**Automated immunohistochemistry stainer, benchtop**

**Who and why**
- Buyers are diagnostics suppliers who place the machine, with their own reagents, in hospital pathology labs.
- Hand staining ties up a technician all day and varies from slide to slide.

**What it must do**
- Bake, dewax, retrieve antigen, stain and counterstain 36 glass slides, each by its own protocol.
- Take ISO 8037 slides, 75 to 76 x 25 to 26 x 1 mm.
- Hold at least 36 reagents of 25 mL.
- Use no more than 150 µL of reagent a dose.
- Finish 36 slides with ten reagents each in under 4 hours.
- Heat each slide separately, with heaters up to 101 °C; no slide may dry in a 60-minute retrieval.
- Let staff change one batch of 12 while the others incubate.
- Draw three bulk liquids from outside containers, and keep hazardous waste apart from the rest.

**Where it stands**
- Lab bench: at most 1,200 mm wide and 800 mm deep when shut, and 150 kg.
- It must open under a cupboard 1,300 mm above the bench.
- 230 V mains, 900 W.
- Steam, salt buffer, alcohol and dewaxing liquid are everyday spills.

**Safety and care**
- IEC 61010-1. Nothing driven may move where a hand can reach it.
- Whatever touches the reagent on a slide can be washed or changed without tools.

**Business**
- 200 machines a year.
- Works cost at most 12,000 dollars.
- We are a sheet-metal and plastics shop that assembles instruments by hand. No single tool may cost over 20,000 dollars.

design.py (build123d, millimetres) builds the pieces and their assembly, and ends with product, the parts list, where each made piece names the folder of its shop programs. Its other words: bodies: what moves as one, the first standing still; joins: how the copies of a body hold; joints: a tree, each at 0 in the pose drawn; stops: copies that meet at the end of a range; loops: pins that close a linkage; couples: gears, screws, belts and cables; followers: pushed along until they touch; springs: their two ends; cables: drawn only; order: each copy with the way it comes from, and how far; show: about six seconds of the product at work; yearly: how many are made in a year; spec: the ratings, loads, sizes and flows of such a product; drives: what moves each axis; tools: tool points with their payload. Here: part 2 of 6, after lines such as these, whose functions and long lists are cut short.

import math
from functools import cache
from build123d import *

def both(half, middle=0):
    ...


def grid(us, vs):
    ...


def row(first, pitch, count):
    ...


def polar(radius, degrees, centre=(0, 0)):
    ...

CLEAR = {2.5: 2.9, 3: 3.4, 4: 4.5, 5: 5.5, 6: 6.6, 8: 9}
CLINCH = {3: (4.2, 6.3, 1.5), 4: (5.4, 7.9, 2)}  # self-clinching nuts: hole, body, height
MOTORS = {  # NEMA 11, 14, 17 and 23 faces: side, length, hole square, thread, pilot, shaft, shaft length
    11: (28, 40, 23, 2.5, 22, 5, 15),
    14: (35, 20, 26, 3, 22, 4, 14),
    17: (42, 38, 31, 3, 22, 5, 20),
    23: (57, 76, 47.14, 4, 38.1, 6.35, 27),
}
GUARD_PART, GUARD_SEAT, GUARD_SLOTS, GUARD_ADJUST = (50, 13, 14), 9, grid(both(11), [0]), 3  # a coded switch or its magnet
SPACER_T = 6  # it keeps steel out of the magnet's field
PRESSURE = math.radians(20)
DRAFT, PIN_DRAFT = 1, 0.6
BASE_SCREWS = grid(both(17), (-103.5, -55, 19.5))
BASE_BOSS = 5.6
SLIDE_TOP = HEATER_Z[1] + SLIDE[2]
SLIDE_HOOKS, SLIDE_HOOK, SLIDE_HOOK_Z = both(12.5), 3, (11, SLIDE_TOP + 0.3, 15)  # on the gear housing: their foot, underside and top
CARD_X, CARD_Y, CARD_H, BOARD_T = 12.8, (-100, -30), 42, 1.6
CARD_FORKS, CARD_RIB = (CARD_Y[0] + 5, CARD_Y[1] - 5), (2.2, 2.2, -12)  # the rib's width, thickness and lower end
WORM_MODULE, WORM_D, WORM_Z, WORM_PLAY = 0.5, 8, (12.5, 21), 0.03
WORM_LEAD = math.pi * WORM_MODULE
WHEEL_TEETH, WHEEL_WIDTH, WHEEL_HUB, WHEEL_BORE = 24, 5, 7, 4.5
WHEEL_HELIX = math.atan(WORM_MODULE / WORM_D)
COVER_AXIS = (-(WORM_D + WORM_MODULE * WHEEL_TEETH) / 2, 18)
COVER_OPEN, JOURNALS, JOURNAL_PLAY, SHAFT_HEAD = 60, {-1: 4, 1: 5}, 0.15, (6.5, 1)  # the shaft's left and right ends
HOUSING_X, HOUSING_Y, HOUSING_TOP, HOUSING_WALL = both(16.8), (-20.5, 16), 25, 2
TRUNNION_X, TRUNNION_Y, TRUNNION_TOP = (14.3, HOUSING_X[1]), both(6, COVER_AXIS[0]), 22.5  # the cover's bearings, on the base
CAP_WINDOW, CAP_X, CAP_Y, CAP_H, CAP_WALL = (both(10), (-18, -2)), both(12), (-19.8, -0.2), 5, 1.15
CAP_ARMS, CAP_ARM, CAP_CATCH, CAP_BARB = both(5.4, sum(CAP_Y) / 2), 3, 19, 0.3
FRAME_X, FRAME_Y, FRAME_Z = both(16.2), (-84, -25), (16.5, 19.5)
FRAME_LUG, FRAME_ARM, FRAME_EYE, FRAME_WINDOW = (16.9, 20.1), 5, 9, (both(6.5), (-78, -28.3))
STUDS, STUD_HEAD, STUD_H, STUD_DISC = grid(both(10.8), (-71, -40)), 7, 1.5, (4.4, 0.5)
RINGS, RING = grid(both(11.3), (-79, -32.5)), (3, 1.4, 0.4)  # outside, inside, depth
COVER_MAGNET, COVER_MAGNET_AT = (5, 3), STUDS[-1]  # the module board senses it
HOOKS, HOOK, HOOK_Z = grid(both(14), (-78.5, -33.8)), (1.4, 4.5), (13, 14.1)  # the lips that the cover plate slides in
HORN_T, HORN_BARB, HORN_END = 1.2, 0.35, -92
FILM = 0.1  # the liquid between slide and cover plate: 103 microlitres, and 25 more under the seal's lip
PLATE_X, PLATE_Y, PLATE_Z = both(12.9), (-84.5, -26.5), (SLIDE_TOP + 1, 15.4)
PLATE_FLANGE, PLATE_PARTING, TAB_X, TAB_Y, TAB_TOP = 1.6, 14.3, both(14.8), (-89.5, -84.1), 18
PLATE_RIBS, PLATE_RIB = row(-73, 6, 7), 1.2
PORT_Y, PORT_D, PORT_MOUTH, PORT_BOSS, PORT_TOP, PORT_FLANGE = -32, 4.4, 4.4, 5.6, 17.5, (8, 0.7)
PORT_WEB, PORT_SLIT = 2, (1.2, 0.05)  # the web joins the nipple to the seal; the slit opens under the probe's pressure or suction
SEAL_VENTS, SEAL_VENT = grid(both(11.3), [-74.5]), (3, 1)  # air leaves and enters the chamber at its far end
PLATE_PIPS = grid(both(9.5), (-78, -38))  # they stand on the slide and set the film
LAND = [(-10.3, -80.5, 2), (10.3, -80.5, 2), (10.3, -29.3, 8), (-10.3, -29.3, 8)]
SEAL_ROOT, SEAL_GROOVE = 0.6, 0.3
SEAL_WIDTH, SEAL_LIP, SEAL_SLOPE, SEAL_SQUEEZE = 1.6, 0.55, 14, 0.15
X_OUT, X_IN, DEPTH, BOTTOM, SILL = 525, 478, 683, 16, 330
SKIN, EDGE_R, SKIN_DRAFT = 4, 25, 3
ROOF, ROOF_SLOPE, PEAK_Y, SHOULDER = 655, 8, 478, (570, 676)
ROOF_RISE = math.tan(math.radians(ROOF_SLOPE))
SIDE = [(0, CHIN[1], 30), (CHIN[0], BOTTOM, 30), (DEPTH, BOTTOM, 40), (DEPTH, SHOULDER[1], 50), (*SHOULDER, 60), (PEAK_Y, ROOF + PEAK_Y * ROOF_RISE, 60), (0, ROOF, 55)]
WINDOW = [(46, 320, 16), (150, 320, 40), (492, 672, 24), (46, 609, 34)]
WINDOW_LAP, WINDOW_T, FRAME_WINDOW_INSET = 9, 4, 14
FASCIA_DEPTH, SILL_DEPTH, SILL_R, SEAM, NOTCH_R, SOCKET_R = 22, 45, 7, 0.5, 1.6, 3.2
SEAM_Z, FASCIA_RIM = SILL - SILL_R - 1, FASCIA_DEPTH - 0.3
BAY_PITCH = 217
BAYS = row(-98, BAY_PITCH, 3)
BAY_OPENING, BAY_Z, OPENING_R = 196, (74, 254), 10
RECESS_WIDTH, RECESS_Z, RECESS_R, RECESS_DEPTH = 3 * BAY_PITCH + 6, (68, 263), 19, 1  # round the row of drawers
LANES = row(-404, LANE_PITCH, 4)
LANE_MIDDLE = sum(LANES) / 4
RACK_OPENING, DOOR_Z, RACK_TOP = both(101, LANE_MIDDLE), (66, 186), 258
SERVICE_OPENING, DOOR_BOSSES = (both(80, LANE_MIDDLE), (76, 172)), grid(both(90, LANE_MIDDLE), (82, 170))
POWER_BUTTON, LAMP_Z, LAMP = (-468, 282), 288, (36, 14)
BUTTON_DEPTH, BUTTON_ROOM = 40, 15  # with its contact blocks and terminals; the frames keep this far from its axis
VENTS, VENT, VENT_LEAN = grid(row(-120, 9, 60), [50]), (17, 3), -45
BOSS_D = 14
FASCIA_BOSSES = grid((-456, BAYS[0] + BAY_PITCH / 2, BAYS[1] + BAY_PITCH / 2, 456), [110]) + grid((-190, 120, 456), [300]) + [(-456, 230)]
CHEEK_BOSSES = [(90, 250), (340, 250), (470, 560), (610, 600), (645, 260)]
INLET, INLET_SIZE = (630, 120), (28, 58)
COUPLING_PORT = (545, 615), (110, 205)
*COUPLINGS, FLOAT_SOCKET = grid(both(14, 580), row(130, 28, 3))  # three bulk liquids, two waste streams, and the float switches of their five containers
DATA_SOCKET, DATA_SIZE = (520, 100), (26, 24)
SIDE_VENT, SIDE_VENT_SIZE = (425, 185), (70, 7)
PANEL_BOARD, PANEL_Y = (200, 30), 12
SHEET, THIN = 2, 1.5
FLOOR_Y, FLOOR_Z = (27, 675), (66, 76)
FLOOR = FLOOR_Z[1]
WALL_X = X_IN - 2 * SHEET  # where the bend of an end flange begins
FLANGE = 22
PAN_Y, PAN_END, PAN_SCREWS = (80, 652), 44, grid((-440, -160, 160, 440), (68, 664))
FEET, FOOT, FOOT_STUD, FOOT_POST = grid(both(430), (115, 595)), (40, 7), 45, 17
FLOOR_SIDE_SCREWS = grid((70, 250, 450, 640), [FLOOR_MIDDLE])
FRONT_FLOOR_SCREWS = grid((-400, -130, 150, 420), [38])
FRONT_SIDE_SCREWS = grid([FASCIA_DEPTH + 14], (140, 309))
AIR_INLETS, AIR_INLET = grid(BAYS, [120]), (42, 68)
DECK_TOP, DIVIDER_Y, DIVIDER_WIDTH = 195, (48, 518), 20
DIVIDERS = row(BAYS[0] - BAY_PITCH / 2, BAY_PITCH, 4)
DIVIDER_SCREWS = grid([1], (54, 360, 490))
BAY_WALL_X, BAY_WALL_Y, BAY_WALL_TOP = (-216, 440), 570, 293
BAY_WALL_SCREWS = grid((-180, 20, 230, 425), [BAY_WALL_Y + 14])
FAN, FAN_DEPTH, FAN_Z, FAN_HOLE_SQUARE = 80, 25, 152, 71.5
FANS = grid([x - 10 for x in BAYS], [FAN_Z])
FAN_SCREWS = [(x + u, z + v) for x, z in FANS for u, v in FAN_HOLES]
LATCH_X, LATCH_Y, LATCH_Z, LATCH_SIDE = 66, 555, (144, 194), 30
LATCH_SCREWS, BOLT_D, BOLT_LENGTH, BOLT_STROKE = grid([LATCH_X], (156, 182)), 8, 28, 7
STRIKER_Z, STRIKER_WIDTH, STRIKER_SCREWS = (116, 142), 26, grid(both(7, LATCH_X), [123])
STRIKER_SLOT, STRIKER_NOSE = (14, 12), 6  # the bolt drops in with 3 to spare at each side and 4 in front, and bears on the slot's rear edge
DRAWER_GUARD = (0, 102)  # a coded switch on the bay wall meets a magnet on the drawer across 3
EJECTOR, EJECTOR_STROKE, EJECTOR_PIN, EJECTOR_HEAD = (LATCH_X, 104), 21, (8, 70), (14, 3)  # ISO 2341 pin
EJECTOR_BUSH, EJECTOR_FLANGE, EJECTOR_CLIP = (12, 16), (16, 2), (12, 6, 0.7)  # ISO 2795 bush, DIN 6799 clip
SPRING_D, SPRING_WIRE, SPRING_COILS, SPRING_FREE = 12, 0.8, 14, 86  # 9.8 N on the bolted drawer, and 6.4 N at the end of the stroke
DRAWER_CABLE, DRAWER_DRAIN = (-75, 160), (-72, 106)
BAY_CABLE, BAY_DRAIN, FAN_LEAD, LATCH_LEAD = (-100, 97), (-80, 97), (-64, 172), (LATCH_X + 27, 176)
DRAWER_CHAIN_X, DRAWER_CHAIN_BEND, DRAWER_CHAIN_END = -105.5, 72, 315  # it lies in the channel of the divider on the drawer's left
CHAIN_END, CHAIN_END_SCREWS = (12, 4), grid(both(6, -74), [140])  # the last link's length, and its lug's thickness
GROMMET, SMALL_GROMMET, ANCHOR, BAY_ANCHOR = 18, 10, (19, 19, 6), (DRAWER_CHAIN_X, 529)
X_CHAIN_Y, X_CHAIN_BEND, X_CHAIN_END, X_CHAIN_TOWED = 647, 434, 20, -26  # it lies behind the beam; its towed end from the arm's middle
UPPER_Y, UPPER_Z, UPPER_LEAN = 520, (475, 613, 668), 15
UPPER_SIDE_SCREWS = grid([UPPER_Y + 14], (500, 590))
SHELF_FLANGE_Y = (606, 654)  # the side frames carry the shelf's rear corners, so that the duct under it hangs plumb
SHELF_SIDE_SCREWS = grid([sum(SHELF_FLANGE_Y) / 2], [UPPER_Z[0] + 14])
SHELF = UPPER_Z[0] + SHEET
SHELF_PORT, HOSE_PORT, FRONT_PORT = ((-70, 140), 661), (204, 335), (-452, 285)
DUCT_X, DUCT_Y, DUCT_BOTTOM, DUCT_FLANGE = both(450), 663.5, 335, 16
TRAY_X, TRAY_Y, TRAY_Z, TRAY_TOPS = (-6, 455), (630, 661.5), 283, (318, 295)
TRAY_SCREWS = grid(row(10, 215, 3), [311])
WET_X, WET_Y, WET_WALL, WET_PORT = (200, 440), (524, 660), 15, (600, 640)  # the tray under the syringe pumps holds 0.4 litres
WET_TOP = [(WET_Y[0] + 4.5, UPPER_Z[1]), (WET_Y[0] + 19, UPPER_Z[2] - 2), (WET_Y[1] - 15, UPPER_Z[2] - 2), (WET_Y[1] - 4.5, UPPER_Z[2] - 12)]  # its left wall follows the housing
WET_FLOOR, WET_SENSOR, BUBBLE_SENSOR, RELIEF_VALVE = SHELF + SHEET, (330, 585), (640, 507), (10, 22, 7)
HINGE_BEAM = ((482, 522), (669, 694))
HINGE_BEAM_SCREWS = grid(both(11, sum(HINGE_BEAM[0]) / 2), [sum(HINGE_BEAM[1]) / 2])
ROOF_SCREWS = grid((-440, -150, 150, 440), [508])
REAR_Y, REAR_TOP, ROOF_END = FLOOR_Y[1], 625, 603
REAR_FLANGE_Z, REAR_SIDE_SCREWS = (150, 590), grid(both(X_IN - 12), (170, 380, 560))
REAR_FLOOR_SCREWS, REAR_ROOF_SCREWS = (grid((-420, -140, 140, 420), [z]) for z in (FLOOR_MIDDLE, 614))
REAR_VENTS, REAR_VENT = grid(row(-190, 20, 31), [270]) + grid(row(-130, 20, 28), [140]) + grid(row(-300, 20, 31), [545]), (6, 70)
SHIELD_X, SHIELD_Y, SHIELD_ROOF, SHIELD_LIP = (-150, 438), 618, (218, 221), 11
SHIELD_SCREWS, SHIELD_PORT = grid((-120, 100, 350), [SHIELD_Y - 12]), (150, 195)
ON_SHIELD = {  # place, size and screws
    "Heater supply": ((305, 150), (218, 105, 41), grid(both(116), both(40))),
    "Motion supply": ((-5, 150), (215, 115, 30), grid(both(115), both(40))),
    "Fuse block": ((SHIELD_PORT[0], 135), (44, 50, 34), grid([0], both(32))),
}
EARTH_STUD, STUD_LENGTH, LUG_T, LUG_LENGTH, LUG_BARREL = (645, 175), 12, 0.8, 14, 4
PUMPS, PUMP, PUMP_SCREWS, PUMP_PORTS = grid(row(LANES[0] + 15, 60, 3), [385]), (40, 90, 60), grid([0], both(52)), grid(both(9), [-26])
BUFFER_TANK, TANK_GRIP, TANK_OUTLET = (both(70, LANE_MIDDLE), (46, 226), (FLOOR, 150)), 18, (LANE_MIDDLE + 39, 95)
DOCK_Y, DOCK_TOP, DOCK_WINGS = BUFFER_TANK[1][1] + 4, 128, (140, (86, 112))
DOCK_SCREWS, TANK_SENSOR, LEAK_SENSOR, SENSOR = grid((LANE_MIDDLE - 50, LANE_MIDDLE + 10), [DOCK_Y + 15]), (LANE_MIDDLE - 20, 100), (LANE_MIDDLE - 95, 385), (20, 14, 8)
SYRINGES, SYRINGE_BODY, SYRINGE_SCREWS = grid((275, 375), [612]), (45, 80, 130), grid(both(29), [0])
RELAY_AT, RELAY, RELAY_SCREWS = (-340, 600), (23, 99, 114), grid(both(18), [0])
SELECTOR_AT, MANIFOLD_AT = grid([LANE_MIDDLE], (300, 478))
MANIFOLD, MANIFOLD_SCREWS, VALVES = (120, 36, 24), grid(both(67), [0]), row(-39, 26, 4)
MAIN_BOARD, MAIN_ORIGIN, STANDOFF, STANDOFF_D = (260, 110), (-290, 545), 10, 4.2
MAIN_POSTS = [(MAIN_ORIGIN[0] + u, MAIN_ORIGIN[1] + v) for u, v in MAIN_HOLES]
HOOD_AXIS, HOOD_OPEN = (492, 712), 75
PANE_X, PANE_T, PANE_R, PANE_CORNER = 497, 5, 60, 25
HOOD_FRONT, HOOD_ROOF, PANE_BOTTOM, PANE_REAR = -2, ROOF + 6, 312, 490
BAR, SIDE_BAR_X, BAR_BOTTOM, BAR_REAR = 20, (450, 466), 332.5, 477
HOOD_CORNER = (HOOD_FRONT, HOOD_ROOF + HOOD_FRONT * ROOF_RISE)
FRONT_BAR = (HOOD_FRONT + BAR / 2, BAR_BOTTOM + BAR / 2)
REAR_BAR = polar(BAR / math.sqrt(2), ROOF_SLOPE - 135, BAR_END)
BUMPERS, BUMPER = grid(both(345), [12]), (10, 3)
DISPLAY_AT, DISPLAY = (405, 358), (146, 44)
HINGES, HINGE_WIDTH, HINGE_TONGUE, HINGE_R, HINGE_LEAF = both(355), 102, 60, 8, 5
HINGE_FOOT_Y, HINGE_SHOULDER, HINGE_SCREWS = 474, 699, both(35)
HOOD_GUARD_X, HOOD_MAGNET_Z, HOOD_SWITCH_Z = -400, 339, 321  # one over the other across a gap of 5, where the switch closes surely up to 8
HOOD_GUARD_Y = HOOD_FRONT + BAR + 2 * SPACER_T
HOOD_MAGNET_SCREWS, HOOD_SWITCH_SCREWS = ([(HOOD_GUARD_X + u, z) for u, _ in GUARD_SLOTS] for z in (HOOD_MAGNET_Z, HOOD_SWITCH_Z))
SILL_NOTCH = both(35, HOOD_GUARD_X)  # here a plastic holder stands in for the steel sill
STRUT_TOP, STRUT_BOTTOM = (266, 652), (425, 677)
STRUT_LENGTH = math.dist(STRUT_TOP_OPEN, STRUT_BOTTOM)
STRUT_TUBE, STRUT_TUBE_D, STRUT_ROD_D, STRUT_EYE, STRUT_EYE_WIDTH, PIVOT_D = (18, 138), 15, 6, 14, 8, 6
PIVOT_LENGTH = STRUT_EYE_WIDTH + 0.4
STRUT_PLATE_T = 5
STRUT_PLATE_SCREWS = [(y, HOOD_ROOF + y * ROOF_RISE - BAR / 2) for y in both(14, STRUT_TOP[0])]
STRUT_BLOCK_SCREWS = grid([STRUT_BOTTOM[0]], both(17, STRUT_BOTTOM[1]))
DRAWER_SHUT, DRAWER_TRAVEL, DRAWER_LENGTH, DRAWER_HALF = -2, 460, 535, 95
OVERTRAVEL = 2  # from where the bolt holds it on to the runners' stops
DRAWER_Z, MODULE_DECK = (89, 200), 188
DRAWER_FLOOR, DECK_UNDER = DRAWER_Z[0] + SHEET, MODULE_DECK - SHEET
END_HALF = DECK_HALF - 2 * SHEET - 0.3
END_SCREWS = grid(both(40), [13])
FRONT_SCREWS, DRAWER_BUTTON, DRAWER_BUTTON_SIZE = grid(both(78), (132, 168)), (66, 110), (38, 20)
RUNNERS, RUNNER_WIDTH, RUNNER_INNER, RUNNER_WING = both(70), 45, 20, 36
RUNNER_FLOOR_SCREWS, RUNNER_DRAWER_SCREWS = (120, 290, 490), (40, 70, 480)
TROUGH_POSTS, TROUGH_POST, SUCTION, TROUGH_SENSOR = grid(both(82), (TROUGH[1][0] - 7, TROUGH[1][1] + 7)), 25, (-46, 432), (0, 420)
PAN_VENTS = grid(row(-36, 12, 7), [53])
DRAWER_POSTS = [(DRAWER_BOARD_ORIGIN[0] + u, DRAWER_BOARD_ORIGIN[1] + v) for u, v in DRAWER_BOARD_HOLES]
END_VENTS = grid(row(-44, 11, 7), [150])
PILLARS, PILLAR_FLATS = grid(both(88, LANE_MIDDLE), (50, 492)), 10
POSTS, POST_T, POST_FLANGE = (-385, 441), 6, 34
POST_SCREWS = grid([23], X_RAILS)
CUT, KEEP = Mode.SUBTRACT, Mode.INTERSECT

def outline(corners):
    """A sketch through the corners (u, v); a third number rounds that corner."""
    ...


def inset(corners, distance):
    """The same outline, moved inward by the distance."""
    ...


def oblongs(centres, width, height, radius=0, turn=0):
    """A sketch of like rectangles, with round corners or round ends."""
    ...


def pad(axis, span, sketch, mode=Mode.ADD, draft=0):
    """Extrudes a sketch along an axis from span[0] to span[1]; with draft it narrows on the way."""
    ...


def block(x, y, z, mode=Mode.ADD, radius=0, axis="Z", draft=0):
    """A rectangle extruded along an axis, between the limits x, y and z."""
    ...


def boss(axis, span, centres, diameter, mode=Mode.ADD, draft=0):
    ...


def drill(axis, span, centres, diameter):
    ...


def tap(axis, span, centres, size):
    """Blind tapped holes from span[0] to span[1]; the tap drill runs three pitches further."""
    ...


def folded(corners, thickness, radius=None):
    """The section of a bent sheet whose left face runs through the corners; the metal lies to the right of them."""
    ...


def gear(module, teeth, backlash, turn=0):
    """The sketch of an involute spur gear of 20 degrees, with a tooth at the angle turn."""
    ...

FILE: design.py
@cache
def make_gear_cap():
    (x0, x1), (y0, y1), rim = *CAP_WINDOW, HOUSING_TOP - 1
    inner, outer, tip = x1 - CAP_WALL, x1 - 0.1, CAP_CATCH - 2
    arm = [(inner, rim), (outer, rim), (outer, CAP_CATCH + 0.1), (x1 + CAP_BARB, CAP_CATCH - CAP_BARB), (outer, tip), (inner + 0.1, tip)]
    with BuildPart() as arms:  # four free arms of 3 N each, with catches at 45 degrees
        for side in (-1, 1):
            pad("Y", CAP_Y, outline([(side * x, z) for x, z in arm]))
        pad("Z", (rim, tip), oblongs(grid([0], CAP_ARMS), 2 * CAP_X[1], CAP_ARM), KEEP, draft=DRAFT)
    with BuildPart() as cap:
        block(CAP_X, CAP_Y, (HOUSING_TOP, HOUSING_TOP + CAP_H), radius=4.5, draft=12)
        fillet(cap.edges().group_by(Axis.Z)[-1], 2.5)
        block(both(outer), (y0 + 0.1, y1 - 0.1), (HOUSING_TOP, rim), radius=0.9)
        block(both(inner), (y0 + CAP_WALL, y1 - CAP_WALL), (rim, HOUSING_TOP + CAP_H - 2), CUT, radius=1.5, draft=DRAFT)
        add(arms.part)
    return cap.part


@cache
def make_worm():
    tip, root = WORM_D / 2 + WORM_MODULE, WORM_D / 2 - 1.25 * WORM_MODULE
    first = COVER_AXIS[1] - 4 * WORM_LEAD
    gap = [(r, side * (WORM_LEAD / 4 + WORM_PLAY / 2 + (r - WORM_D / 2) * math.tan(PRESSURE))) for r, side in ((root, -1), (tip + 0.1, -1), (tip + 0.1, 1), (root, 1))]
    with BuildPart() as groove:
        with BuildLine() as path:
            Helix(WORM_LEAD, WORM_LEAD, WORM_D / 2)
        sweep(Plane.XZ * outline(gap), path.line, is_frenet=True)
    with BuildPart() as worm:
        boss("Z", WORM_Z, [(0, 0)], 2 * tip)
        for z in row(first, WORM_LEAD, 8):
            add(groove.part.moved(Location((0, 0, z), (0, 0, -90))), mode=CUT)
        drill("Z", WORM_Z, [(0, 0)], MOTORS[11][5] - 0.02)  # pressed on the motor's shaft
    return worm.part


WHEEL_Z = (0.1 - TRUNNION_X[0], WHEEL_WIDTH / 2)


@cache
def make_worm_wheel():
    """Its teeth lean with the worm's thread. Its hub reaches to the left trunnion, which takes the force of pressing the shaft in."""
    with BuildPart() as wheel:
        for z in both(WHEEL_WIDTH / 2):
            with BuildSketch(Plane.XY.offset(z)):
                add(gear(WORM_MODULE, WHEEL_TEETH, WORM_PLAY, math.degrees(z * math.tan(WHEEL_HELIX) / (WORM_MODULE * WHEEL_TEETH / 2))))
        loft(ruled=True)
        boss("Z", (-WHEEL_WIDTH / 2, WHEEL_Z[0]), [(0, 0)], WHEEL_HUB)
        drill("Z", WHEEL_Z, [(0, 0)], WHEEL_BORE)
    return wheel.part


SHAFT_STEPS = [(JOURNALS[-1], -FRAME_LUG[1]), (WHEEL_BORE + 0.02, -WHEEL_WIDTH / 2), (JOURNALS[1], WHEEL_WIDTH / 2), (SHAFT_HEAD[0], FRAME_LUG[1])]  # diameter, start
SHAFT_END, SHAFT_LEAD, SHAFT_CENTRE = FRAME_LUG[1] + SHAFT_HEAD[1], 0.2, 1.6


@cache
def make_cover_shaft():
    """Three steps, knurled under the wheel and the frame's eyes: each knurl meets its own bore only, and the head stops the press."""
    with BuildPart() as shaft:
        for d, start in SHAFT_STEPS:
            boss("Z", (start, SHAFT_END), [(0, 0)], d)
            chamfer(shaft.edges().filter_by(GeomType.CIRCLE).filter_by_position(Axis.Z, start, start).sort_by(SortBy.RADIUS)[-1], SHAFT_LEAD)
        boss("Z", (-FRAME_LUG[1], 1.3 - FRAME_LUG[1]), [(0, 0)], SHAFT_CENTRE, CUT, draft=30)  # a centre hole for the tailstock
    return shaft.part


@cache
def make_cover_frame():
    """A spring of 3 N/mm at the plate's middle rib. The drive runs 1.5 degrees past first touch, which presses with 3.5 N at 0.16 N m."""
    (x0, x1), (y0, y1), wide, (hook, length) = FRAME_X, FRAME_Y, FRAME_LUG[1], HOOK
    inner, barb = x1 - HORN_T, TAB_X[1] - HORN_BARB
    horn = [(x1, y0), (inner, y0), (inner, TAB_Y[0] + 0.1), (barb, TAB_Y[0] - 0.4), (inner + 0.3, HORN_END), (x1, HORN_END, 0.5)]
    with BuildPart() as frame:
        pad("Z", FRAME_Z, outline([(x0, y0), (x1, y0), (x1, y1 - 12), (wide, y1 - 6), (wide, y1), (-wide, y1), (-wide, y1 - 6), (x0, y1 - 12)]))
        for side, journal in JOURNALS.items():
            span = sorted(side * x for x in FRAME_LUG)
            block(span, (y1 - 6, COVER_AXIS[0]), both(FRAME_ARM / 2, COVER_AXIS[1]))
            boss("X", span, [COVER_AXIS], FRAME_EYE)
            drill("X", span, [COVER_AXIS], journal - 0.04)
            pad("Z", FRAME_Z, outline([(side * x, *rest) for x, *rest in horn]))  # the plate's tab snaps in between the horns
        for x, y in HOOKS:
            block(sorted(math.copysign(u, x) for u in (abs(x) - hook / 2, x1)), both(length / 2, y), (FRAME_Z[0], HOOK_Z[0]), draft=DRAFT)
        pad("Z", (HOOK_Z[1], FRAME_Z[0]), oblongs(HOOKS, *HOOK), CUT)
        pad("Z", FRAME_Z, oblongs(HOOKS, *HOOK), CUT, draft=-DRAFT)
        boss("Z", (FRAME_Z[1], FRAME_Z[1] + STUD_H - STUD_DISC[1]), STUDS, STUD_HEAD, draft=10)
        boss("Z", (FRAME_Z[1], FRAME_Z[1] + STUD_H), STUDS, STUD_DISC[0], draft=10)
        for d, mode in ((RING[0], CUT), (RING[1], Mode.ADD)):
            boss("Z", (FRAME_Z[1] - RING[2], FRAME_Z[1]), RINGS, d, mode)
        drill("Z", (FRAME_Z[0], FRAME_Z[0] + COVER_MAGNET[1]), [COVER_MAGNET_AT], COVER_MAGNET[0] + 0.1)
        block(*FRAME_WINDOW, FRAME_Z, CUT, radius=3)
        block(both(PORT_BOSS / 2 + 0.3), (y0, FRAME_WINDOW[1][0] + 1), (FRAME_Z[0], PORT_TOP + 0.2), CUT)  # way for the plate's port
        drill("Z", FRAME_Z, BASE_SCREWS[2:4], BASE_BOSS)  # way for two of the module's screws
        pad("Z", FRAME_Z, oblongs(grid(SLIDE_HOOKS, [y1]), SLIDE_HOOK + 0.8, 2 * (y1 - FRAME_WINDOW[1][1]), 0.5), CUT)  # way for the housing's hooks
    return frame.part


def seal_ring():
    with BuildSketch() as ring:
        add(inset(LAND, -SEAL_ROOT))
        add(outline(LAND), mode=CUT)
    return ring.sketch


def port_web():
    return both(PORT_WEB / 2), (PORT_Y, LAND[-1][1] + SEAL_ROOT / 2), (SLIDE_TOP + FILM, PLATE_Z[0] + SEAL_GROOVE)


def plate_outline(flange):
    (x0, x1), (y0, y1) = both(PLATE_X[1] + flange), PLATE_Y
    return outline([(x0, y0), (x1, y0), (x1, y1 - 5, 3), (x1 - 6, y1, 3), (x0 + 6, y1, 3), (x0, y1 - 5, 3)])


@cache
def make_cover_plate():
    """It slides out of the frame by its tab, to be washed or changed. Only the middle rib meets the frame, so that it rocks flat on any slide."""
    (low, top), clear = PLATE_Z, FRAME_Z[0] - 0.4
    with BuildPart() as plate:
        pad("Z", PLATE_Z, plate_outline(0))
        pad("Z", (PLATE_PARTING, top), plate_outline(PLATE_FLANGE))
        pad("Z", (low, SLIDE_TOP + FILM), outline(LAND))
        block(TAB_X, TAB_Y, (low, top))
        block(TAB_X, TAB_Y, (top, TAB_TOP), draft=DRAFT)
        pad("Z", (TAB_TOP, top), oblongs(grid(row(-11.2, 5.6, 5), [sum(TAB_Y) / 2]), 4.4, 3), CUT)
        pad("Z", (top, clear), oblongs(grid([0], PLATE_RIBS), 18, PLATE_RIB))
        block(both(PLATE_X[1] - 0.5), both(PLATE_RIB / 2, PLATE_RIBS[3]), (top, FRAME_Z[0]))
        block(both(PLATE_RIB / 2), (TAB_Y[1], PLATE_RIBS[-1]), (top, clear))
        drill("Z", (top, SLIDE_TOP), [(0, PORT_Y)], PORT_D)
        block(*port_web(), CUT)
        boss("Z", (SLIDE_TOP + FILM, SLIDE_TOP), PLATE_PIPS, 1.2)
        pad("Z", (low, low + SEAL_GROOVE), seal_ring(), CUT)
    return plate.part


@cache
def cover_seal():
    """Silicone of 40 Shore A. Its lip slopes outward and bends up under 1 N in all; it is drawn as moulded, so it stands in the slide by its squeeze.
    The probe seats tight in the nipple's funnel, and fills, tops up or empties the chamber through the membrane under it."""
    tip, top, slope = SLIDE_TOP - SEAL_SQUEEZE, PLATE_Z[0] + SEAL_GROOVE, math.tan(math.radians(SEAL_SLOPE))
    rim, rise = inset(LAND, -SEAL_WIDTH), (SEAL_WIDTH + 0.1) * slope
    with BuildPart() as seal:
        pad("Z", (tip, tip + SEAL_LIP), rim)
        pad("Z", (tip + SEAL_LIP, tip + SEAL_LIP + rise), rim, draft=90 - SEAL_SLOPE)
        pad("Z", (tip, top), seal_ring())
        pad("Z", (tip, tip + rise), rim, CUT, draft=90 - SEAL_SLOPE)
        pad("Z", (tip, top), outline(LAND), CUT)
        pad("Z", (tip, PLATE_Z[0]), oblongs(SEAL_VENTS, *SEAL_VENT), CUT)
        block(*port_web())
        boss("Z", (SLIDE_TOP + FILM, PLATE_Z[1]), [(0, PORT_Y)], PORT_D)
        boss("Z", (PLATE_Z[1], PLATE_Z[1] + PORT_FLANGE[1]), [(0, PORT_Y)], PORT_FLANGE[0])
        boss("Z", (PLATE_Z[1], PORT_TOP), [(0, PORT_Y)], PORT_BOSS, draft=DRAFT)
        boss("Z", (PORT_TOP, PLATE_PARTING), [(0, PORT_Y)], PORT_MOUTH, CUT, draft=25)
    return seal.part


def make_cover_seal():
    """The membrane is slit after moulding. The slit shuts by itself, so that a hot chamber loses vapour by its two vents only, 2 microlitres a minute."""
    with BuildPart() as seal:
        add(cover_seal())
        pad("Z", (SLIDE_TOP, PORT_TOP), oblongs([(0, PORT_Y)], *PORT_SLIT), CUT)
    return seal.part


def bare_board(size, holes=()):
    with BuildPart() as board:
        block((0, size[0]), (0, size[1]), (0, BOARD_T))
        if holes:
            drill("Z", (0, BOARD_T), holes, 3.2)
    return board.part


@cache
def make_module_board():
    return bare_board((CARD_Y[1] - CARD_Y[0], CARD_H))


# ---------------------------------------------------------------- skin
@cache
def cheek_form(side, wall=0):
    """The body of the right (1) or left (-1) cheek; with a wall, the room inside it."""
    with BuildPart() as form:
        pad("X", (side * X_IN, side * (X_OUT - wall)), inset(SIDE, wall), draft=SKIN_DRAFT)
        fillet(form.edges().group_by(Axis.X)[-1 if side > 0 else 0], EDGE_R - wall)
    return form.part


def fascia_notch():
    """Where the fascia wraps round the cheeks and the side frames."""
    return outline([(-EDGE_R, 0), (FASCIA_DEPTH + SEAM, 0), (FASCIA_DEPTH + SEAM, SEAM_Z + SEAM, NOTCH_R), (-EDGE_R, SEAM_Z + SEAM)])


def cheek_openings(side):
    (y0, y1), (z0, z1) = COUPLING_PORT
    with BuildSketch() as openings:
        add(outline(WINDOW))
        add(oblongs([INLET], *INLET_SIZE, SOCKET_R) if side > 0 else oblongs([DATA_SOCKET], *DATA_SIZE, SOCKET_R))
        if side < 0:
            add(oblongs([((y0 + y1) / 2, (z0 + z1) / 2)], y1 - y0, z1 - z0, 8))
            add(oblongs([SIDE_VENT], *SIDE_VENT_SIZE, SIDE_VENT_SIZE[1] / 2))
    return openings.sketch


def cheek(side):
    through = (side * X_IN, side * X_OUT)
    with BuildPart() as shell:
        add(cheek_form(side))
        add(cheek_form(side, SKIN), mode=CUT)
        pad("X", through, fascia_notch(), CUT)
        pad("X", through, cheek_openings(side), CUT)
    return shell.part


@cache
def make_right_cheek():
    return cheek(1)


@cache
def make_left_cheek():
    return cheek(-1)


@cache
def fascia_form(wall=0, depth=FASCIA_RIM):
    """The front of the case's body up to the sill; with a wall, the room inside it."""
    front, back = (SILL - wall + (y - FASCIA_DEPTH) * math.tan(math.radians(SKIN_DRAFT)) for y in (0, depth))
    with BuildPart() as form:
        pad("X", both(X_OUT - wall), inset(SIDE, wall))
        fillet(form.edges().group_by(Axis.X)[0] + form.edges().group_by(Axis.X)[-1], EDGE_R - wall)
        sill = [(wall, 0), (depth, 0), (depth, back), (wall, front, SILL_R - wall)]
        pad("X", both(X_OUT + 1), outline(sill), KEEP)
    return form.part


def fascia_openings():
    """The openings for drawers, racks, lamps and the power button."""
    with BuildSketch() as openings:
        add(oblongs(grid(BAYS, [sum(BAY_Z) / 2]), BAY_OPENING, BAY_Z[1] - BAY_Z[0], OPENING_R))
        add(oblongs([(LANE_MIDDLE, (DOOR_Z[0] + RACK_TOP) / 2)], RACK_OPENING[1] - RACK_OPENING[0], RACK_TOP - DOOR_Z[0], OPENING_R))
        add(oblongs(grid(LANES, [LAMP_Z]), *LAMP, LAMP[1] / 2))
        with Locations(POWER_BUTTON):
            Circle(11)  # 22 mm panel hole
    return openings.sketch


def fascia_recess():
    return oblongs([(BAYS[1], sum(RECESS_Z) / 2)], RECESS_WIDTH, RECESS_Z[1] - RECESS_Z[0], RECESS_R)


def sill_ends(width=70, height=30):
    """The sill runs between the cheeks only."""
    return oblongs(grid(both(X_IN - SEAM + width / 2), [SEAM_Z + height / 2]), width, height, NOTCH_R)


@cache
def make_fascia():
    with BuildPart() as fascia:
        add(fascia_form())
        add(fascia_form(SKIN), mode=CUT)
        pad("Y", (0, FASCIA_DEPTH), fascia_openings(), CUT)
        pad("Y", (0, RECESS_DEPTH), fascia_recess(), CUT)
        pad("Y", (0, FASCIA_DEPTH), sill_ends(), CUT)
        pad("Y", (0, FASCIA_DEPTH), oblongs(VENTS, *VENT, VENT[1] / 2, VENT_LEAN), CUT)
    return fascia.part


@cache
def make_side_window():
    with BuildPart() as pane:
        pad("X", both(WINDOW_T / 2), inset(WINDOW, -WINDOW_LAP))
    return pane.part


def bonded_boss(length, size, diameter=BOSS_D):
    """Its foot at z = 0 is bonded to the skin, and its top is tapped."""
    with BuildPart() as post:
        boss("Z", (0, length), [(0, 0)], diameter)
        if length > 6 * size:
            tap("Z", (length, length - 3 * size), [(0, 0)], size)
        else:
            drill("Z", (0, length), [(0, 0)], size)
    return post.part


@cache
def make_cheek_boss():
    return bonded_boss(X_OUT - SKIN - X_IN - SHEET, 4)


@cache
def make_fascia_boss():
    return bonded_boss(FASCIA_DEPTH - SKIN, 4)


@cache
def make_panel_boss():
    return bonded_boss(PANEL_Y - SKIN, 3, 7)


@cache
def make_service_door():
    (x0, x1), (z0, z1) = (RACK_OPENING[0] + SEAM, RACK_OPENING[1] - SEAM), (DOOR_Z[0] + SEAM, DOOR_Z[1])
    with BuildPart() as door:
        pad("Y", (SKIN - BUMPER[1], -BUMPER[1]), outline([(x0, z0, OPENING_R), (x1, z0, OPENING_R), (x1, z1, OPENING_R), (x0, z1, OPENING_R)]))
        pad("Y", (SKIN, -SKIN), oblongs([(LANE_MIDDLE, z1)], 40, 10, 5), CUT)  # finger notch
    return door.part


@cache
def make_lane_lens():
    with BuildPart() as lens:
        pad("Y", (0, SKIN), oblongs([(0, 0)], LAMP[0] - 0.2, LAMP[1] - 0.2, LAMP[1] / 2))
    return lens.part


@cache
def make_coupling_plate():
    (y0, y1), (z0, z1), face = *COUPLING_PORT, SKIN - X_OUT
    with BuildPart() as plate:
        block((face, face + SHEET), (y0 - WINDOW_LAP, y1 + WINDOW_LAP), (z0 - WINDOW_LAP, z1 + WINDOW_LAP), radius=8, axis="X")
        drill("X", (face, face + SHEET), COUPLINGS + [FLOAT_SOCKET], 12.5)
    return plate.part


# ---------------------------------------------------------------- chassis
def shifted(origins, points):
    return [(x + u, y + v) for x, y in origins for u, v in points]


DIVIDER_FEET = shifted(grid(DIVIDERS, [0]), DIVIDER_SCREWS)
RUNNER_FEET = shifted(grid(BAYS, [0]), grid(RUNNERS, RUNNER_FLOOR_SCREWS))
POST_FEET = shifted(grid(POSTS, [0]), POST_SCREWS)
UNIT_FEET = shifted(PUMPS, PUMP_SCREWS) + shifted([SELECTOR_AT, MANIFOLD_AT], MANIFOLD_SCREWS)
SUPPLY_FEET = [foot for at, _, screws in ON_SHIELD.values() for foot in shifted([at], screws)]
SYRINGE_FEET, RELAY_FEET = shifted(SYRINGES, SYRINGE_SCREWS), shifted([RELAY_AT], RELAY_SCREWS)
SHELF_FEET = SYRINGE_FEET + RELAY_FEET
CHAIN_FOOT_SCREWS = (6, 14)  # from a chain's fixed end
DRAWER_CHAIN_SCREWS = [(DRAWER_CHAIN_X, DRAWER_CHAIN_END + y) for y in CHAIN_FOOT_SCREWS]
DRAWER_CHAIN_FEET = shifted(grid(BAYS, [0]), DRAWER_CHAIN_SCREWS)
X_CHAIN_FEET = [(X_CHAIN_END - x, X_CHAIN_Y) for x in CHAIN_FOOT_SCREWS]
DRAWER_GUARD_SCREWS = shifted([DRAWER_GUARD], GUARD_SLOTS)


@cache
def make_base_plate():
    with BuildPart() as plate:
        block(both(X_IN), FLOOR_Y, FLOOR_Z)
        pad("Z", FLOOR_Z, oblongs(AIR_INLETS, *AIR_INLET, 10), CUT)
        drill("Z", FLOOR_Z, DIVIDER_FEET, CLEAR[4])
        drill("Z", FLOOR_Z, DRAWER_CHAIN_FEET, CLEAR[3])
        drill("Z", FLOOR_Z, FEET, 8)
        drill("Z", FLOOR_Z, PILLARS, CLEAR[5])
        drill("Z", FLOOR_Z, PAN_SCREWS + POST_FEET, 5)
        drill("Z", FLOOR_Z, FRONT_FLOOR_SCREWS + BAY_WALL_SCREWS + SHIELD_SCREWS + DOCK_SCREWS + RUNNER_FEET + UNIT_FEET, 4)
        for side in (-1, 1):
            tap("X", (side * X_IN, side * (X_IN - 12)), FLOOR_SIDE_SCREWS, 5)
        tap("Y", (REAR_Y, REAR_Y - 10), REAR_FLOOR_SCREWS, 4)
    return plate.part


@cache
def make_base_pan():
    """Drip tray and air duct in one; sealant fills its four corners. The feet pass through it into posts under the base plate."""
    (y0, y1), top, floor = PAN_Y, FLOOR_Z[0], BOTTOM + SHEET
    with BuildPart() as pan:
        pad("X", both(WALL_X - 2), folded([(y0 - FLANGE, top), (y0, top), (y0, floor), (y1, floor), (y1, top), (y1 + FLANGE, top)], SHEET))
        pad("Y", (y0 + SHEET + 0.5, y1 - SHEET - 0.5), folded([(1 + SHEET - X_IN, PAN_END), (1 + SHEET - X_IN, floor), (X_IN - SHEET - 1, floor), (X_IN - SHEET - 1, PAN_END)], SHEET))
        drill("Z", (top - SHEET, top), PAN_SCREWS, CLEAR[5])
        drill("Z", (BOTTOM, floor), FEET, CLEAR[8])
        pad("Y", (y0 - SHEET, y0), oblongs(grid(BAYS, [(BOTTOM + top) / 2]), 150, 18, 9), CUT)
    return pan.part

def side_frame(side):
    """A flange at its rear edge takes the rear panel, which comes off with the cheeks in place."""
    through, (z0, z1), root = (side * X_IN, side * (X_IN + SHEET)), REAR_FLANGE_Z, REAR_Y - 3 * SHEET
    with BuildPart() as frame:
        pad("X", through, inset(SIDE, SKIN + 1))
        block(through, (root, DEPTH), (z0 - SHEET, z1 + SHEET), CUT)
        pad("Z", REAR_FLANGE_Z, folded([(through[1], root - 1), (through[1], REAR_Y), (side * (X_IN - FLANGE), REAR_Y)][::-side], SHEET))
        drill("Y", (REAR_Y - SHEET, REAR_Y), [(x, z) for x, z in REAR_SIDE_SCREWS if x * side > 0], CLINCH[4][0])
        pad("X", through, fascia_notch(), CUT)
        pad("X", through, inset(WINDOW, FRAME_WINDOW_INSET), CUT)
        drill("X", through, CHEEK_BOSSES + FRONT_SIDE_SCREWS + UPPER_SIDE_SCREWS + SHELF_SIDE_SCREWS + STRUT_BLOCK_SCREWS, CLEAR[4])
        drill("X", through, FLOOR_SIDE_SCREWS + HINGE_BEAM_SCREWS, CLEAR[5])
        if side > 0:
            pad("X", through, oblongs([(INLET[0] + 12, INLET[1])], 24, 44, 8), CUT)
            drill("X", through, [EARTH_STUD], 4)
        else:
            pad("X", through, oblongs([tuple(sum(span) / 2 for span in COUPLING_PORT)], 52, 84, 8), CUT)
            drill("X", through, [DATA_SOCKET], GROMMET)
            block(through, (0, BUTTON_DEPTH + 6), both(BUTTON_ROOM, POWER_BUTTON[1]), CUT, radius=4, axis="X")
    return frame.part


@cache
def make_right_side_frame():
    return side_frame(1)


@cache
def make_left_side_frame():
    return side_frame(-1)


def end_flanges(face, way, span, screws, axis="Z"):
    """Flanges with clinch nuts, bent about the axis at both ends of a cross wall or shelf whose outer face lies at face; they point toward way."""
    for side in (-1, 1):
        corners = [(side * (WALL_X - 1), face), (side * X_IN, face), (side * X_IN, face + way * (FLANGE + SHEET))]
        pad(axis, span, folded(corners[:: -side * way], SHEET))
        drill("X", (side * X_IN, side * (X_IN - SHEET)), screws, CLINCH[4][0])


@cache
def make_front_frame():
    through, under = (FASCIA_DEPTH, FASCIA_DEPTH + SHEET), FLOOR_Z[0] - SHEET
    with BuildPart() as frame:
        pad("X", both(WALL_X), folded([(SILL_DEPTH, under), (FASCIA_DEPTH, under), (FASCIA_DEPTH, SILL), (SILL_DEPTH, SILL)], SHEET))
        end_flanges(FASCIA_DEPTH, 1, (FLOOR + 10, SILL - 10), FRONT_SIDE_SCREWS)
        pad("Y", through, oblongs(grid(BAYS, [(FLOOR + BAY_Z[1]) / 2 + 1]), BAY_OPENING, BAY_Z[1] - FLOOR + 2, 4), CUT)
        block(RACK_OPENING, through, (DOOR_Z[1], RACK_TOP), CUT, radius=4, axis="Y")
        block(SERVICE_OPENING[0], through, SERVICE_OPENING[1], CUT, radius=8, axis="Y")
        drill("Y", through, FASCIA_BOSSES, CLEAR[4])
        block((-X_OUT, FRONT_PORT[0] + GROMMET), (FASCIA_DEPTH, SILL_DEPTH + SHEET), both(BUTTON_ROOM, POWER_BUTTON[1]), CUT, radius=4, axis="Y")  # the power button, and the panel's lead
        drill("Z", (under, FLOOR_Z[0]), FRONT_FLOOR_SCREWS, CLEAR[4])
        block(SILL_NOTCH, (FASCIA_DEPTH, SILL_DEPTH), (SILL - 2 * SHEET, SILL), CUT)
        drill("Y", through, HOOD_SWITCH_SCREWS, CLINCH[3][0])
    return frame.part


@cache
def make_switch_holder():
    """It fills the sill's notch flush, and holds the hood's switch away from the steel."""
    span, back = (SILL_NOTCH[0] + 0.3, SILL_NOTCH[1] - 0.3), FASCIA_DEPTH + SHEET
    low, step, under = HOOD_SWITCH_Z - GUARD_PART[1] / 2, SILL - 2 * SHEET + 0.2, SILL - SHEET
    section = [(back, low), (HOOD_GUARD_Y, low), (HOOD_GUARD_Y, under), (SILL_DEPTH, under), (SILL_DEPTH, SILL), (FASCIA_DEPTH, SILL, 3), (FASCIA_DEPTH, step), (back, step)]
    with BuildPart() as holder:
        pad("X", span, outline(section))
        drill("Y", (back, HOOD_GUARD_Y), HOOD_SWITCH_SCREWS, CLEAR[3])
    return holder.part


@cache
def make_switch_spacer():
    with BuildPart() as spacer:
        block(*[both(side / 2) for side in GUARD_PART[:2]], (0, SPACER_T), radius=2)
        drill("Z", (0, SPACER_T), GUARD_SLOTS, CLEAR[3])
    return spacer.part


def divider(top_width, chain_screws=()):
    half = DIVIDER_WIDTH / 2
    with BuildPart() as wall:
        pad("Y", DIVIDER_Y, folded([(half, FLOOR), (-half, FLOOR), (-half, DECK_TOP), (top_width - half, DECK_TOP)], SHEET))
        drill("Z", (FLOOR, FLOOR + SHEET), DIVIDER_SCREWS, CLINCH[4][0])
        if chain_screws:
            drill("Z", (FLOOR, FLOOR + SHEET), chain_screws, CLEAR[3])
    return wall.part


@cache
def make_divider():
    return divider(DIVIDER_WIDTH, shifted([(BAY_PITCH / 2, 0)], DRAWER_CHAIN_SCREWS))


@cache
def make_side_deck():
    return divider(X_IN - 1 - DIVIDERS[-1] + DIVIDER_WIDTH / 2)


@cache
def make_bay_wall():
    through, bays = (BAY_WALL_Y, BAY_WALL_Y + SHEET), grid(BAYS, [0])
    with BuildPart() as wall:
        pad("X", BAY_WALL_X, folded([(BAY_WALL_Y + FLANGE + SHEET, FLOOR), (BAY_WALL_Y, FLOOR), (BAY_WALL_Y, BAY_WALL_TOP)], SHEET))
        drill("Y", through, FANS, FAN - 4)
        drill("Y", through, FAN_SCREWS, CLINCH[4][0])
        drill("Y", through, shifted(bays, LATCH_SCREWS), CLEAR[4])
        drill("Y", through, shifted(bays, DRAWER_GUARD_SCREWS), CLINCH[3][0])
        drill("Y", through, shifted(bays, [EJECTOR]), EJECTOR_BUSH[0])
        drill("Y", through, shifted(bays, [BAY_CABLE]), GROMMET)
        drill("Y", through, shifted(bays, [BAY_DRAIN, FAN_LEAD, LATCH_LEAD]), SMALL_GROMMET)
        drill("Z", (FLOOR, FLOOR + SHEET), BAY_WALL_SCREWS, CLEAR[4])
    return wall.part


@cache
def make_supply_shield():
    """The mains supplies hang behind it, off the floor and under its roof, which sheds to the front."""
    (low, high), back, through = SHIELD_ROOF, REAR_Y - SHEET - 0.5, (SHIELD_Y, SHIELD_Y + SHEET)
    with BuildPart() as shield:
        pad("X", SHIELD_X, folded([(SHIELD_Y - FLANGE, FLOOR + SHEET), (SHIELD_Y, FLOOR + SHEET), (SHIELD_Y, low), (back, high), (back, high + SHIELD_LIP)], SHEET))
        drill("Z", (FLOOR, FLOOR + SHEET), SHIELD_SCREWS, CLEAR[4])
        drill("Y", through, SUPPLY_FEET, CLINCH[4][0])
        drill("Y", through, [SHIELD_PORT], GROMMET)
    return shield.part


@cache
def make_tank_dock():
    """Its wings lead the tank onto the coupling."""
    (x0, x1), (front, wings), back = both(BUFFER_TANK[0][1] - LANE_MIDDLE + 0.5 + SHEET, LANE_MIDDLE), DOCK_WINGS, DOCK_Y + SHEET
    with BuildPart() as dock:
        pad("X", (x0 + 3 * SHEET, x1 - 3 * SHEET), folded([(back + FLANGE, FLOOR), (DOCK_Y, FLOOR), (DOCK_Y, DOCK_TOP)], SHEET))
        pad("Z", wings, folded([(x0, front), (x0, back), (x1, back), (x1, front)], SHEET))
        drill("Z", (FLOOR, FLOOR + SHEET), DOCK_SCREWS, CLEAR[4])
        drill("Y", (DOCK_Y, back), [TANK_OUTLET], 12.5)
        block(both(SENSOR[0] / 2 - 3, TANK_SENSOR[0]), (DOCK_Y, back), both(SENSOR[1] / 2 - 3, TANK_SENSOR[1]), CUT, radius=2, axis="Y")  # the level switch looks through here
    return dock.part


@cache
def make_upper_wall():
    """Front and floor of the housing for the syringe pumps and the main board."""
    low, crease, top = UPPER_Z
    with BuildPart() as wall:
        pad("X", both(WALL_X), folded([(REAR_Y - 1, low), (UPPER_Y, low), (UPPER_Y, crease), (UPPER_Y + UPPER_LEAN, top)], SHEET))
        end_flanges(UPPER_Y, 1, (low + 12, crease - 12), UPPER_SIDE_SCREWS)
        end_flanges(low, 1, SHELF_FLANGE_Y, SHELF_SIDE_SCREWS, "Y")
        drill("Z", (low, SHELF), SHELF_FEET, CLINCH[4][0])
        pad("Z", (low, SHELF), oblongs(grid(both(X_IN), [REAR_Y]), 2 * FLANGE + 4, 14, 2), CUT)  # room for the side frames' flanges
        drill("Z", (low, SHELF), MAIN_POSTS, STANDOFF_D)
        for port in (SHELF_PORT[0], HOSE_PORT):  # cables and hoses go down apart
            block(port, (SHELF_PORT[1], REAR_Y + 10), (low, SHELF), CUT, radius=4)
    return wall.part


@cache
def make_wet_tray():
    """Every hose joint of the upper housing lies over it, and its tall wall keeps spray from the boards. Sealant fills its corners and beds the pumps' feet."""
    (x0, x1), (y0, y1), rim, bend = WET_X, WET_Y, WET_FLOOR + WET_WALL, 2 * SHEET + 0.5
    with BuildPart() as tray:
        pad("X", (x0 + bend, x1 - bend), folded([(y0 + SHEET, rim), (y0 + SHEET, WET_FLOOR), (y1 - SHEET, WET_FLOOR), (y1 - SHEET, rim)], SHEET))
        pad("Y", (y0 + bend, y1 - bend), folded([(x0 + SHEET, rim), (x0 + SHEET, WET_FLOOR), (x1 - SHEET, WET_FLOOR), (x1 - SHEET, rim)], SHEET))
        pad("X", (x0, x0 + SHEET), outline([(y0 + bend, rim), *WET_TOP, (y1 - bend, rim)]))
        drill("X", (x0, x0 + SHEET), [WET_PORT], GROMMET)
        drill("Z", (SHELF, WET_FLOOR), SYRINGE_FEET, CLEAR[4])
    return tray.part


@cache
def make_hinge_beam():
    (y0, y1), (z0, z1) = HINGE_BEAM
    with BuildPart() as beam:
        block(both(X_IN), *HINGE_BEAM)
        for side in (-1, 1):
            tap("X", (side * X_IN, side * (X_IN - 12)), HINGE_BEAM_SCREWS, 5)
        tap("Y", (y0, y0 + 12), shifted(grid(HINGES, [(z0 + z1) / 2]), grid(HINGE_SCREWS, [0])), 5)
        tap("Z", (z1, z1 - 10), ROOF_SCREWS, 4)
    return beam.part


@cache
def make_top_cover():
    top, back, low = HINGE_BEAM[1][1] + THIN, REAR_Y + SHEET + THIN, SHOULDER[1] - SKIN
    with BuildPart() as cover:
        pad("X", both(X_IN - SEAM), folded([(HINGE_BEAM[0][0], top), (HINGE_BEAM[0][1] + 3, top), (SHOULDER[0], low), (back, low, 44), (back, ROOF_END)], THIN))
        drill("Z", (top, top - THIN), ROOF_SCREWS, CLEAR[4])
        drill("Y", (back, back - THIN), REAR_ROOF_SCREWS, CLEAR[4])
    return cover.part


@cache
def make_rear_panel():
    through = (REAR_Y, REAR_Y + SHEET)
    with BuildPart() as panel:
        block(both(X_IN - SEAM), through, (FLOOR_Z[0] - SHEET, REAR_TOP))
        pad("Y", through, oblongs(REAR_VENTS, *REAR_VENT, REAR_VENT[0] / 2), CUT)
        drill("Y", through, REAR_FLOOR_SCREWS + REAR_SIDE_SCREWS, CLEAR[4])
        drill("Y", through, REAR_ROOF_SCREWS, CLINCH[4][0])
    return panel.part


@cache
def make_cable_duct():
    """The plain back of the working space: cables and hoses run behind it. Its flange is spot-welded under the upper wall."""
    back, top = DUCT_Y + THIN, UPPER_Z[0]
    with BuildPart() as duct:
        pad("X", DUCT_X, folded([(DUCT_Y - DUCT_FLANGE, top), (back, top), (back, DUCT_BOTTOM)], THIN))
    return duct.part


@cache
def make_cable_tray():
    """A channel on the back of the beam, in which the arm's energy chain rolls."""
    (front, back), (high, low) = (TRAY_Y[0] + THIN, TRAY_Y[1] - THIN), TRAY_TOPS
    with BuildPart() as tray:
        pad("X", TRAY_X, folded([(front, high), (front, TRAY_Z), (back, TRAY_Z), (back, low)], THIN))
        drill("Y", (TRAY_Y[0], front), TRAY_SCREWS, CLEAR[3])
        drill("Z", (TRAY_Z - THIN, TRAY_Z), X_CHAIN_FEET, CLEAR[3])
    return tray.part


# ---------------------------------------------------------------- hood
def hood_line(bottom, rear, radius):
    return [(HOOD_FRONT, bottom), (*HOOD_CORNER, radius), (rear, HOOD_ROOF + rear * ROOF_RISE)]


@cache
def make_hood_pane():
    through = (HOOD_FRONT - PANE_T, HOOD_FRONT)
    with BuildPart() as pane:
        pad("X", both(PANE_X), folded(hood_line(PANE_BOTTOM, PANE_REAR, PANE_R)[::-1], PANE_T))
        fillet(pane.edges().filter_by(Axis.Y).group_by(Axis.Z)[0], PANE_CORNER)
        pad("Y", through, oblongs([DISPLAY_AT], DISPLAY[0] - 6, DISPLAY[1] - 6, 6), CUT)
    return pane.part


@cache
def make_hood_side_bar():
    through = both((SIDE_BAR_X[1] - SIDE_BAR_X[0]) / 2)
    with BuildPart() as bar:
        pad("X", through, folded(hood_line(BAR_BOTTOM, BAR_REAR, PANE_R - BAR), BAR))
        drill("X", through, [FRONT_BAR, REAR_BAR], CLEAR[6])
        drill("X", through, STRUT_PLATE_SCREWS, 4)
    return bar.part


def cross_bar(hinged):
    with BuildPart() as bar:
        block(both(SIDE_BAR_X[0]), both(BAR / 2), both(BAR / 2))
        for side in (-1, 1):
            tap("X", (side * SIDE_BAR_X[0], side * (SIDE_BAR_X[0] - 16)), [(0, 0)], 6)
        if hinged:
            tap("Z", (-BAR / 2, 2), shifted(grid(HINGES, [0]), grid(HINGE_SCREWS, [0])), 5)
        else:
            tap("Y", (BAR / 2, 0), [(x, z - FRONT_BAR[1]) for x, z in HOOD_MAGNET_SCREWS], 3)
    return bar.part


@cache
def make_hood_front_bar():
    return cross_bar(False)


@cache
def make_hood_rear_bar():
    return cross_bar(True)


@cache
def make_strut_plate():
    (y, z), (front, rear) = STRUT_TOP, STRUT_PLATE_SCREWS
    corners = [(y - 9, z - 7, 8), (y + 9, z - 7, 8), (y + 9, z + 20, 6), (rear[0] + 8, rear[1] - 8, 4), (rear[0] + 8, rear[1] + 8, 4), (front[0] - 8, front[1] + 6, 4), (front[0] - 8, front[1] - 8, 4)]
    with BuildPart() as plate:
        pad("X", both(STRUT_PLATE_T / 2), outline(corners))
        drill("X", both(STRUT_PLATE_T / 2), STRUT_PLATE_SCREWS, CLEAR[4])
        drill("X", both(STRUT_PLATE_T / 2), [STRUT_TOP], 5)
    return plate.part


@cache
def make_strut_block():
    through = both((X_IN - SIDE_BAR_X[1]) / 2)
    with BuildPart() as mount:
        pad("X", through, oblongs([STRUT_BOTTOM], 18, 50, 4))
        drill("X", through, STRUT_BLOCK_SCREWS, 4)
        drill("X", through, [STRUT_BOTTOM], 5)
    return mount.part


@cache
def make_hinge_foot():
    (y, z), face, low = HOOD_AXIS, HINGE_BEAM[0][0], HINGE_BEAM[1][0] + 1
    seat = HINGE_BEAM[1][1] + THIN + 0.2
    with BuildPart() as foot:
        pad("X", both(HINGE_WIDTH / 2), outline([(HINGE_FOOT_Y, low, 3), (face, low), (face, seat), (y + HINGE_R, seat), (y + HINGE_R, z), (y - HINGE_R, z), (y - HINGE_R, HINGE_SHOULDER), (HINGE_FOOT_Y, HINGE_SHOULDER, 3)]))
        boss("X", both(HINGE_WIDTH / 2), [HOOD_AXIS], 2 * HINGE_R - 0.2)
        block(both(HINGE_TONGUE / 2 + 0.1), both(2 * HINGE_R, y), (HINGE_SHOULDER, z + HINGE_R), CUT)
        boss("X", both(HINGE_TONGUE / 2 + 0.1), [HOOD_AXIS], PIVOT_D)
        drill("Y", (HINGE_FOOT_Y, face), grid(HINGE_SCREWS, [sum(HINGE_BEAM[1]) / 2]), CLEAR[5])
    return foot.part


@cache
def make_hinge_leaf():
    """Built about the middle of the hood's rear bar."""
    pin = polar(math.dist(HOOD_AXIS, REAR_BAR), math.degrees(math.atan2(HOOD_AXIS[1] - REAR_BAR[1], HOOD_AXIS[0] - REAR_BAR[0])) - ROOF_SLOPE)
    plate = (-BAR / 2 - HINGE_LEAF, -BAR / 2)
    with BuildPart() as leaf:
        block(both(HINGE_WIDTH / 2), (-BAR / 2 - 4, BAR / 2 + 1), plate, radius=3)
        block(both(HINGE_TONGUE / 2), (BAR / 2, pin[0]), (plate[0], plate[1] + 3))
        boss("X", both(HINGE_TONGUE / 2), [pin], 2 * HINGE_R)
        drill("X", both(HINGE_TONGUE / 2), [pin], PIVOT_D + 0.1)
        drill("Z", plate, grid(HINGE_SCREWS, [0]), CLEAR[5])
    return leaf.part


def strut_eye(z):
    boss("X", both(STRUT_EYE_WIDTH / 2), [(0, z)], STRUT_EYE)
    drill("X", both(STRUT_EYE_WIDTH / 2), [(0, z)], PIVOT_D + 0.1)


@cache
def make_strut_tube():
    with BuildPart() as tube:
        boss("Z", (0, STRUT_TUBE[0]), [(0, 0)], STRUT_ROD_D + 1)
        boss("Z", STRUT_TUBE, [(0, 0)], STRUT_TUBE_D)
        drill("Z", (STRUT_TUBE[0] + 4, STRUT_TUBE[1]), [(0, 0)], STRUT_ROD_D + 0.1)
        drill("Z", (STRUT_TUBE[0] + 4, STRUT_TUBE[1] - 14), [(0, 0)], STRUT_TUBE_D - 3)
        strut_eye(0)
    return tube.part


@cache
def make_strut_rod():
    with BuildPart() as rod:
        boss("Z", (STRUT_TUBE[1] - 22, STRUT_LENGTH), [(0, 0)], STRUT_ROD_D)
        boss("Z", (STRUT_TUBE[1] - 22, STRUT_TUBE[1] - 14), [(0, 0)], STRUT_TUBE_D - 3.1)  # piston
        strut_eye(STRUT_LENGTH)
    return rod.part


@cache
def make_shoulder_screw():
    """ISO 7379, 6 x M5; its shoulder bears at z = 0."""
    with BuildPart() as screw:
        boss("Z", (-STRUT_PLATE_T, 0), [(0, 0)], 5)
        boss("Z", (0, PIVOT_LENGTH), [(0, 0)], PIVOT_D)
        boss("Z", (PIVOT_LENGTH, PIVOT_LENGTH + 4.5), [(0, 0)], 10)
        with BuildSketch(Plane.XY.offset(PIVOT_LENGTH + 4.5)):
            RegularPolygon(1.5, 6, major_radius=False)
        extrude(amount=-2.5, mode=CUT)
    return screw.part


# ---------------------------------------------------------------- drawer
END_WALL_SCREWS = END_SCREWS + [(-x, DRAWER_LENGTH - y) for x, y in END_SCREWS]


@cache
def make_drawer_pan():
    low, top = DRAWER_Z
    with BuildPart() as pan:
        pad("Y", (0, DRAWER_LENGTH), folded([(DRAWER_HALF, top), (DRAWER_HALF, low), (-DRAWER_HALF, low), (-DRAWER_HALF, top)], SHEET))
        fillet(pan.edges().filter_by(Axis.X).group_by(Axis.Z)[-1].group_by(Axis.Y)[0], 5)  # room for the flap
        drill("Z", (low, DRAWER_FLOOR), grid(RUNNERS, RUNNER_DRAWER_SCREWS), CLEAR[4])
        drill("Z", (low, DRAWER_FLOOR), END_WALL_SCREWS, CLEAR[3])
        drill("Z", (low, DRAWER_FLOOR), DRAWER_POSTS + TROUGH_POSTS, STANDOFF_D)
        pad("Z", (low, DRAWER_FLOOR), oblongs(PAN_VENTS, 6, 46, 3), CUT)  # air for the modules; it leaves by the rear wall
    return pan.part


def end_wall(front):
    through = (0, SHEET)
    with BuildPart() as wall:
        pad("X", both(END_HALF), folded([(FLANGE, DRAWER_FLOOR), (0, DRAWER_FLOOR), (0, DECK_UNDER), (FLANGE, DECK_UNDER)], SHEET))
        drill("Z", (DRAWER_FLOOR, DECK_UNDER), END_SCREWS, CLINCH[3][0])
        if front:
            drill("Y", through, FRONT_SCREWS, CLEAR[3])
            pad("Y", through, oblongs([DRAWER_BUTTON], DRAWER_BUTTON_SIZE[0], DRAWER_BUTTON_SIZE[1], DRAWER_BUTTON_SIZE[1] / 2), CUT)
        else:  # it stands turned round
            pad("Y", through, oblongs([(-x, z) for x, z in END_VENTS], 6, 50, 3), CUT)
            drill("Y", through, [(-x, z) for x, z in STRIKER_SCREWS], CLEAR[3])
            drill("Y", through, [(-x, z) for x, z in CHAIN_END_SCREWS + DRAWER_GUARD_SCREWS], CLINCH[3][0])
            drill("Y", through, [(-DRAWER_CABLE[0], DRAWER_CABLE[1])], GROMMET)
            drill("Y", through, [(-DRAWER_DRAIN[0], DRAWER_DRAIN[1])], SMALL_GROMMET)
    return wall.part


@cache
def make_drawer_front_wall():
    return end_wall(True)


@cache
def make_drawer_rear_wall():
    return end_wall(False)


@cache
def make_drawer_striker():
    (low, top), (width, length), edge = STRIKER_Z, STRIKER_SLOT, LATCH_Y + BOLT_D / 2 + 0.05 - DRAWER_SHUT
    with BuildPart() as striker:
        pad("X", both(STRIKER_WIDTH / 2, LATCH_X), folded([(DRAWER_LENGTH, low), (DRAWER_LENGTH, top), (edge + STRIKER_NOSE, top)], SHEET))
        block(both(width / 2, LATCH_X), (edge - length, edge), (top - SHEET, top), CUT, radius=2)
        drill("Y", (DRAWER_LENGTH, DRAWER_LENGTH + SHEET), STRIKER_SCREWS, 3)
    return striker.part


SPRING_LENGTH = BAY_WALL_Y - EJECTOR_FLANGE[1] - (DRAWER_SHUT + OVERTRAVEL + DRAWER_LENGTH - EJECTOR_STROKE + EJECTOR_HEAD[1])


@cache
def make_ejector_spring():
    return make_disc(SPRING_D, SPRING_LENGTH, SPRING_D - 2 * SPRING_WIRE)


def deck_window():
    """Passes a module's motor, spout, board and the board's ribs."""
    motor, back, (front, _) = MOTORS[11][0] / 2 + 0.8, CARD_X + BOARD_T / 2 + 0.5, CARD_Y
    with BuildSketch() as window:
        add(oblongs([(0, 0)], 2 * motor, 2 * motor, 0.6))
        add(oblongs([(0, front / 2)], 2 * back, 1 - front, 0.6))
        add(oblongs(grid([back], CARD_FORKS), 2 * CARD_RIB[0] - 0.4, CARD_RIB[1] + 1.4, 0.6))
    return window.sketch
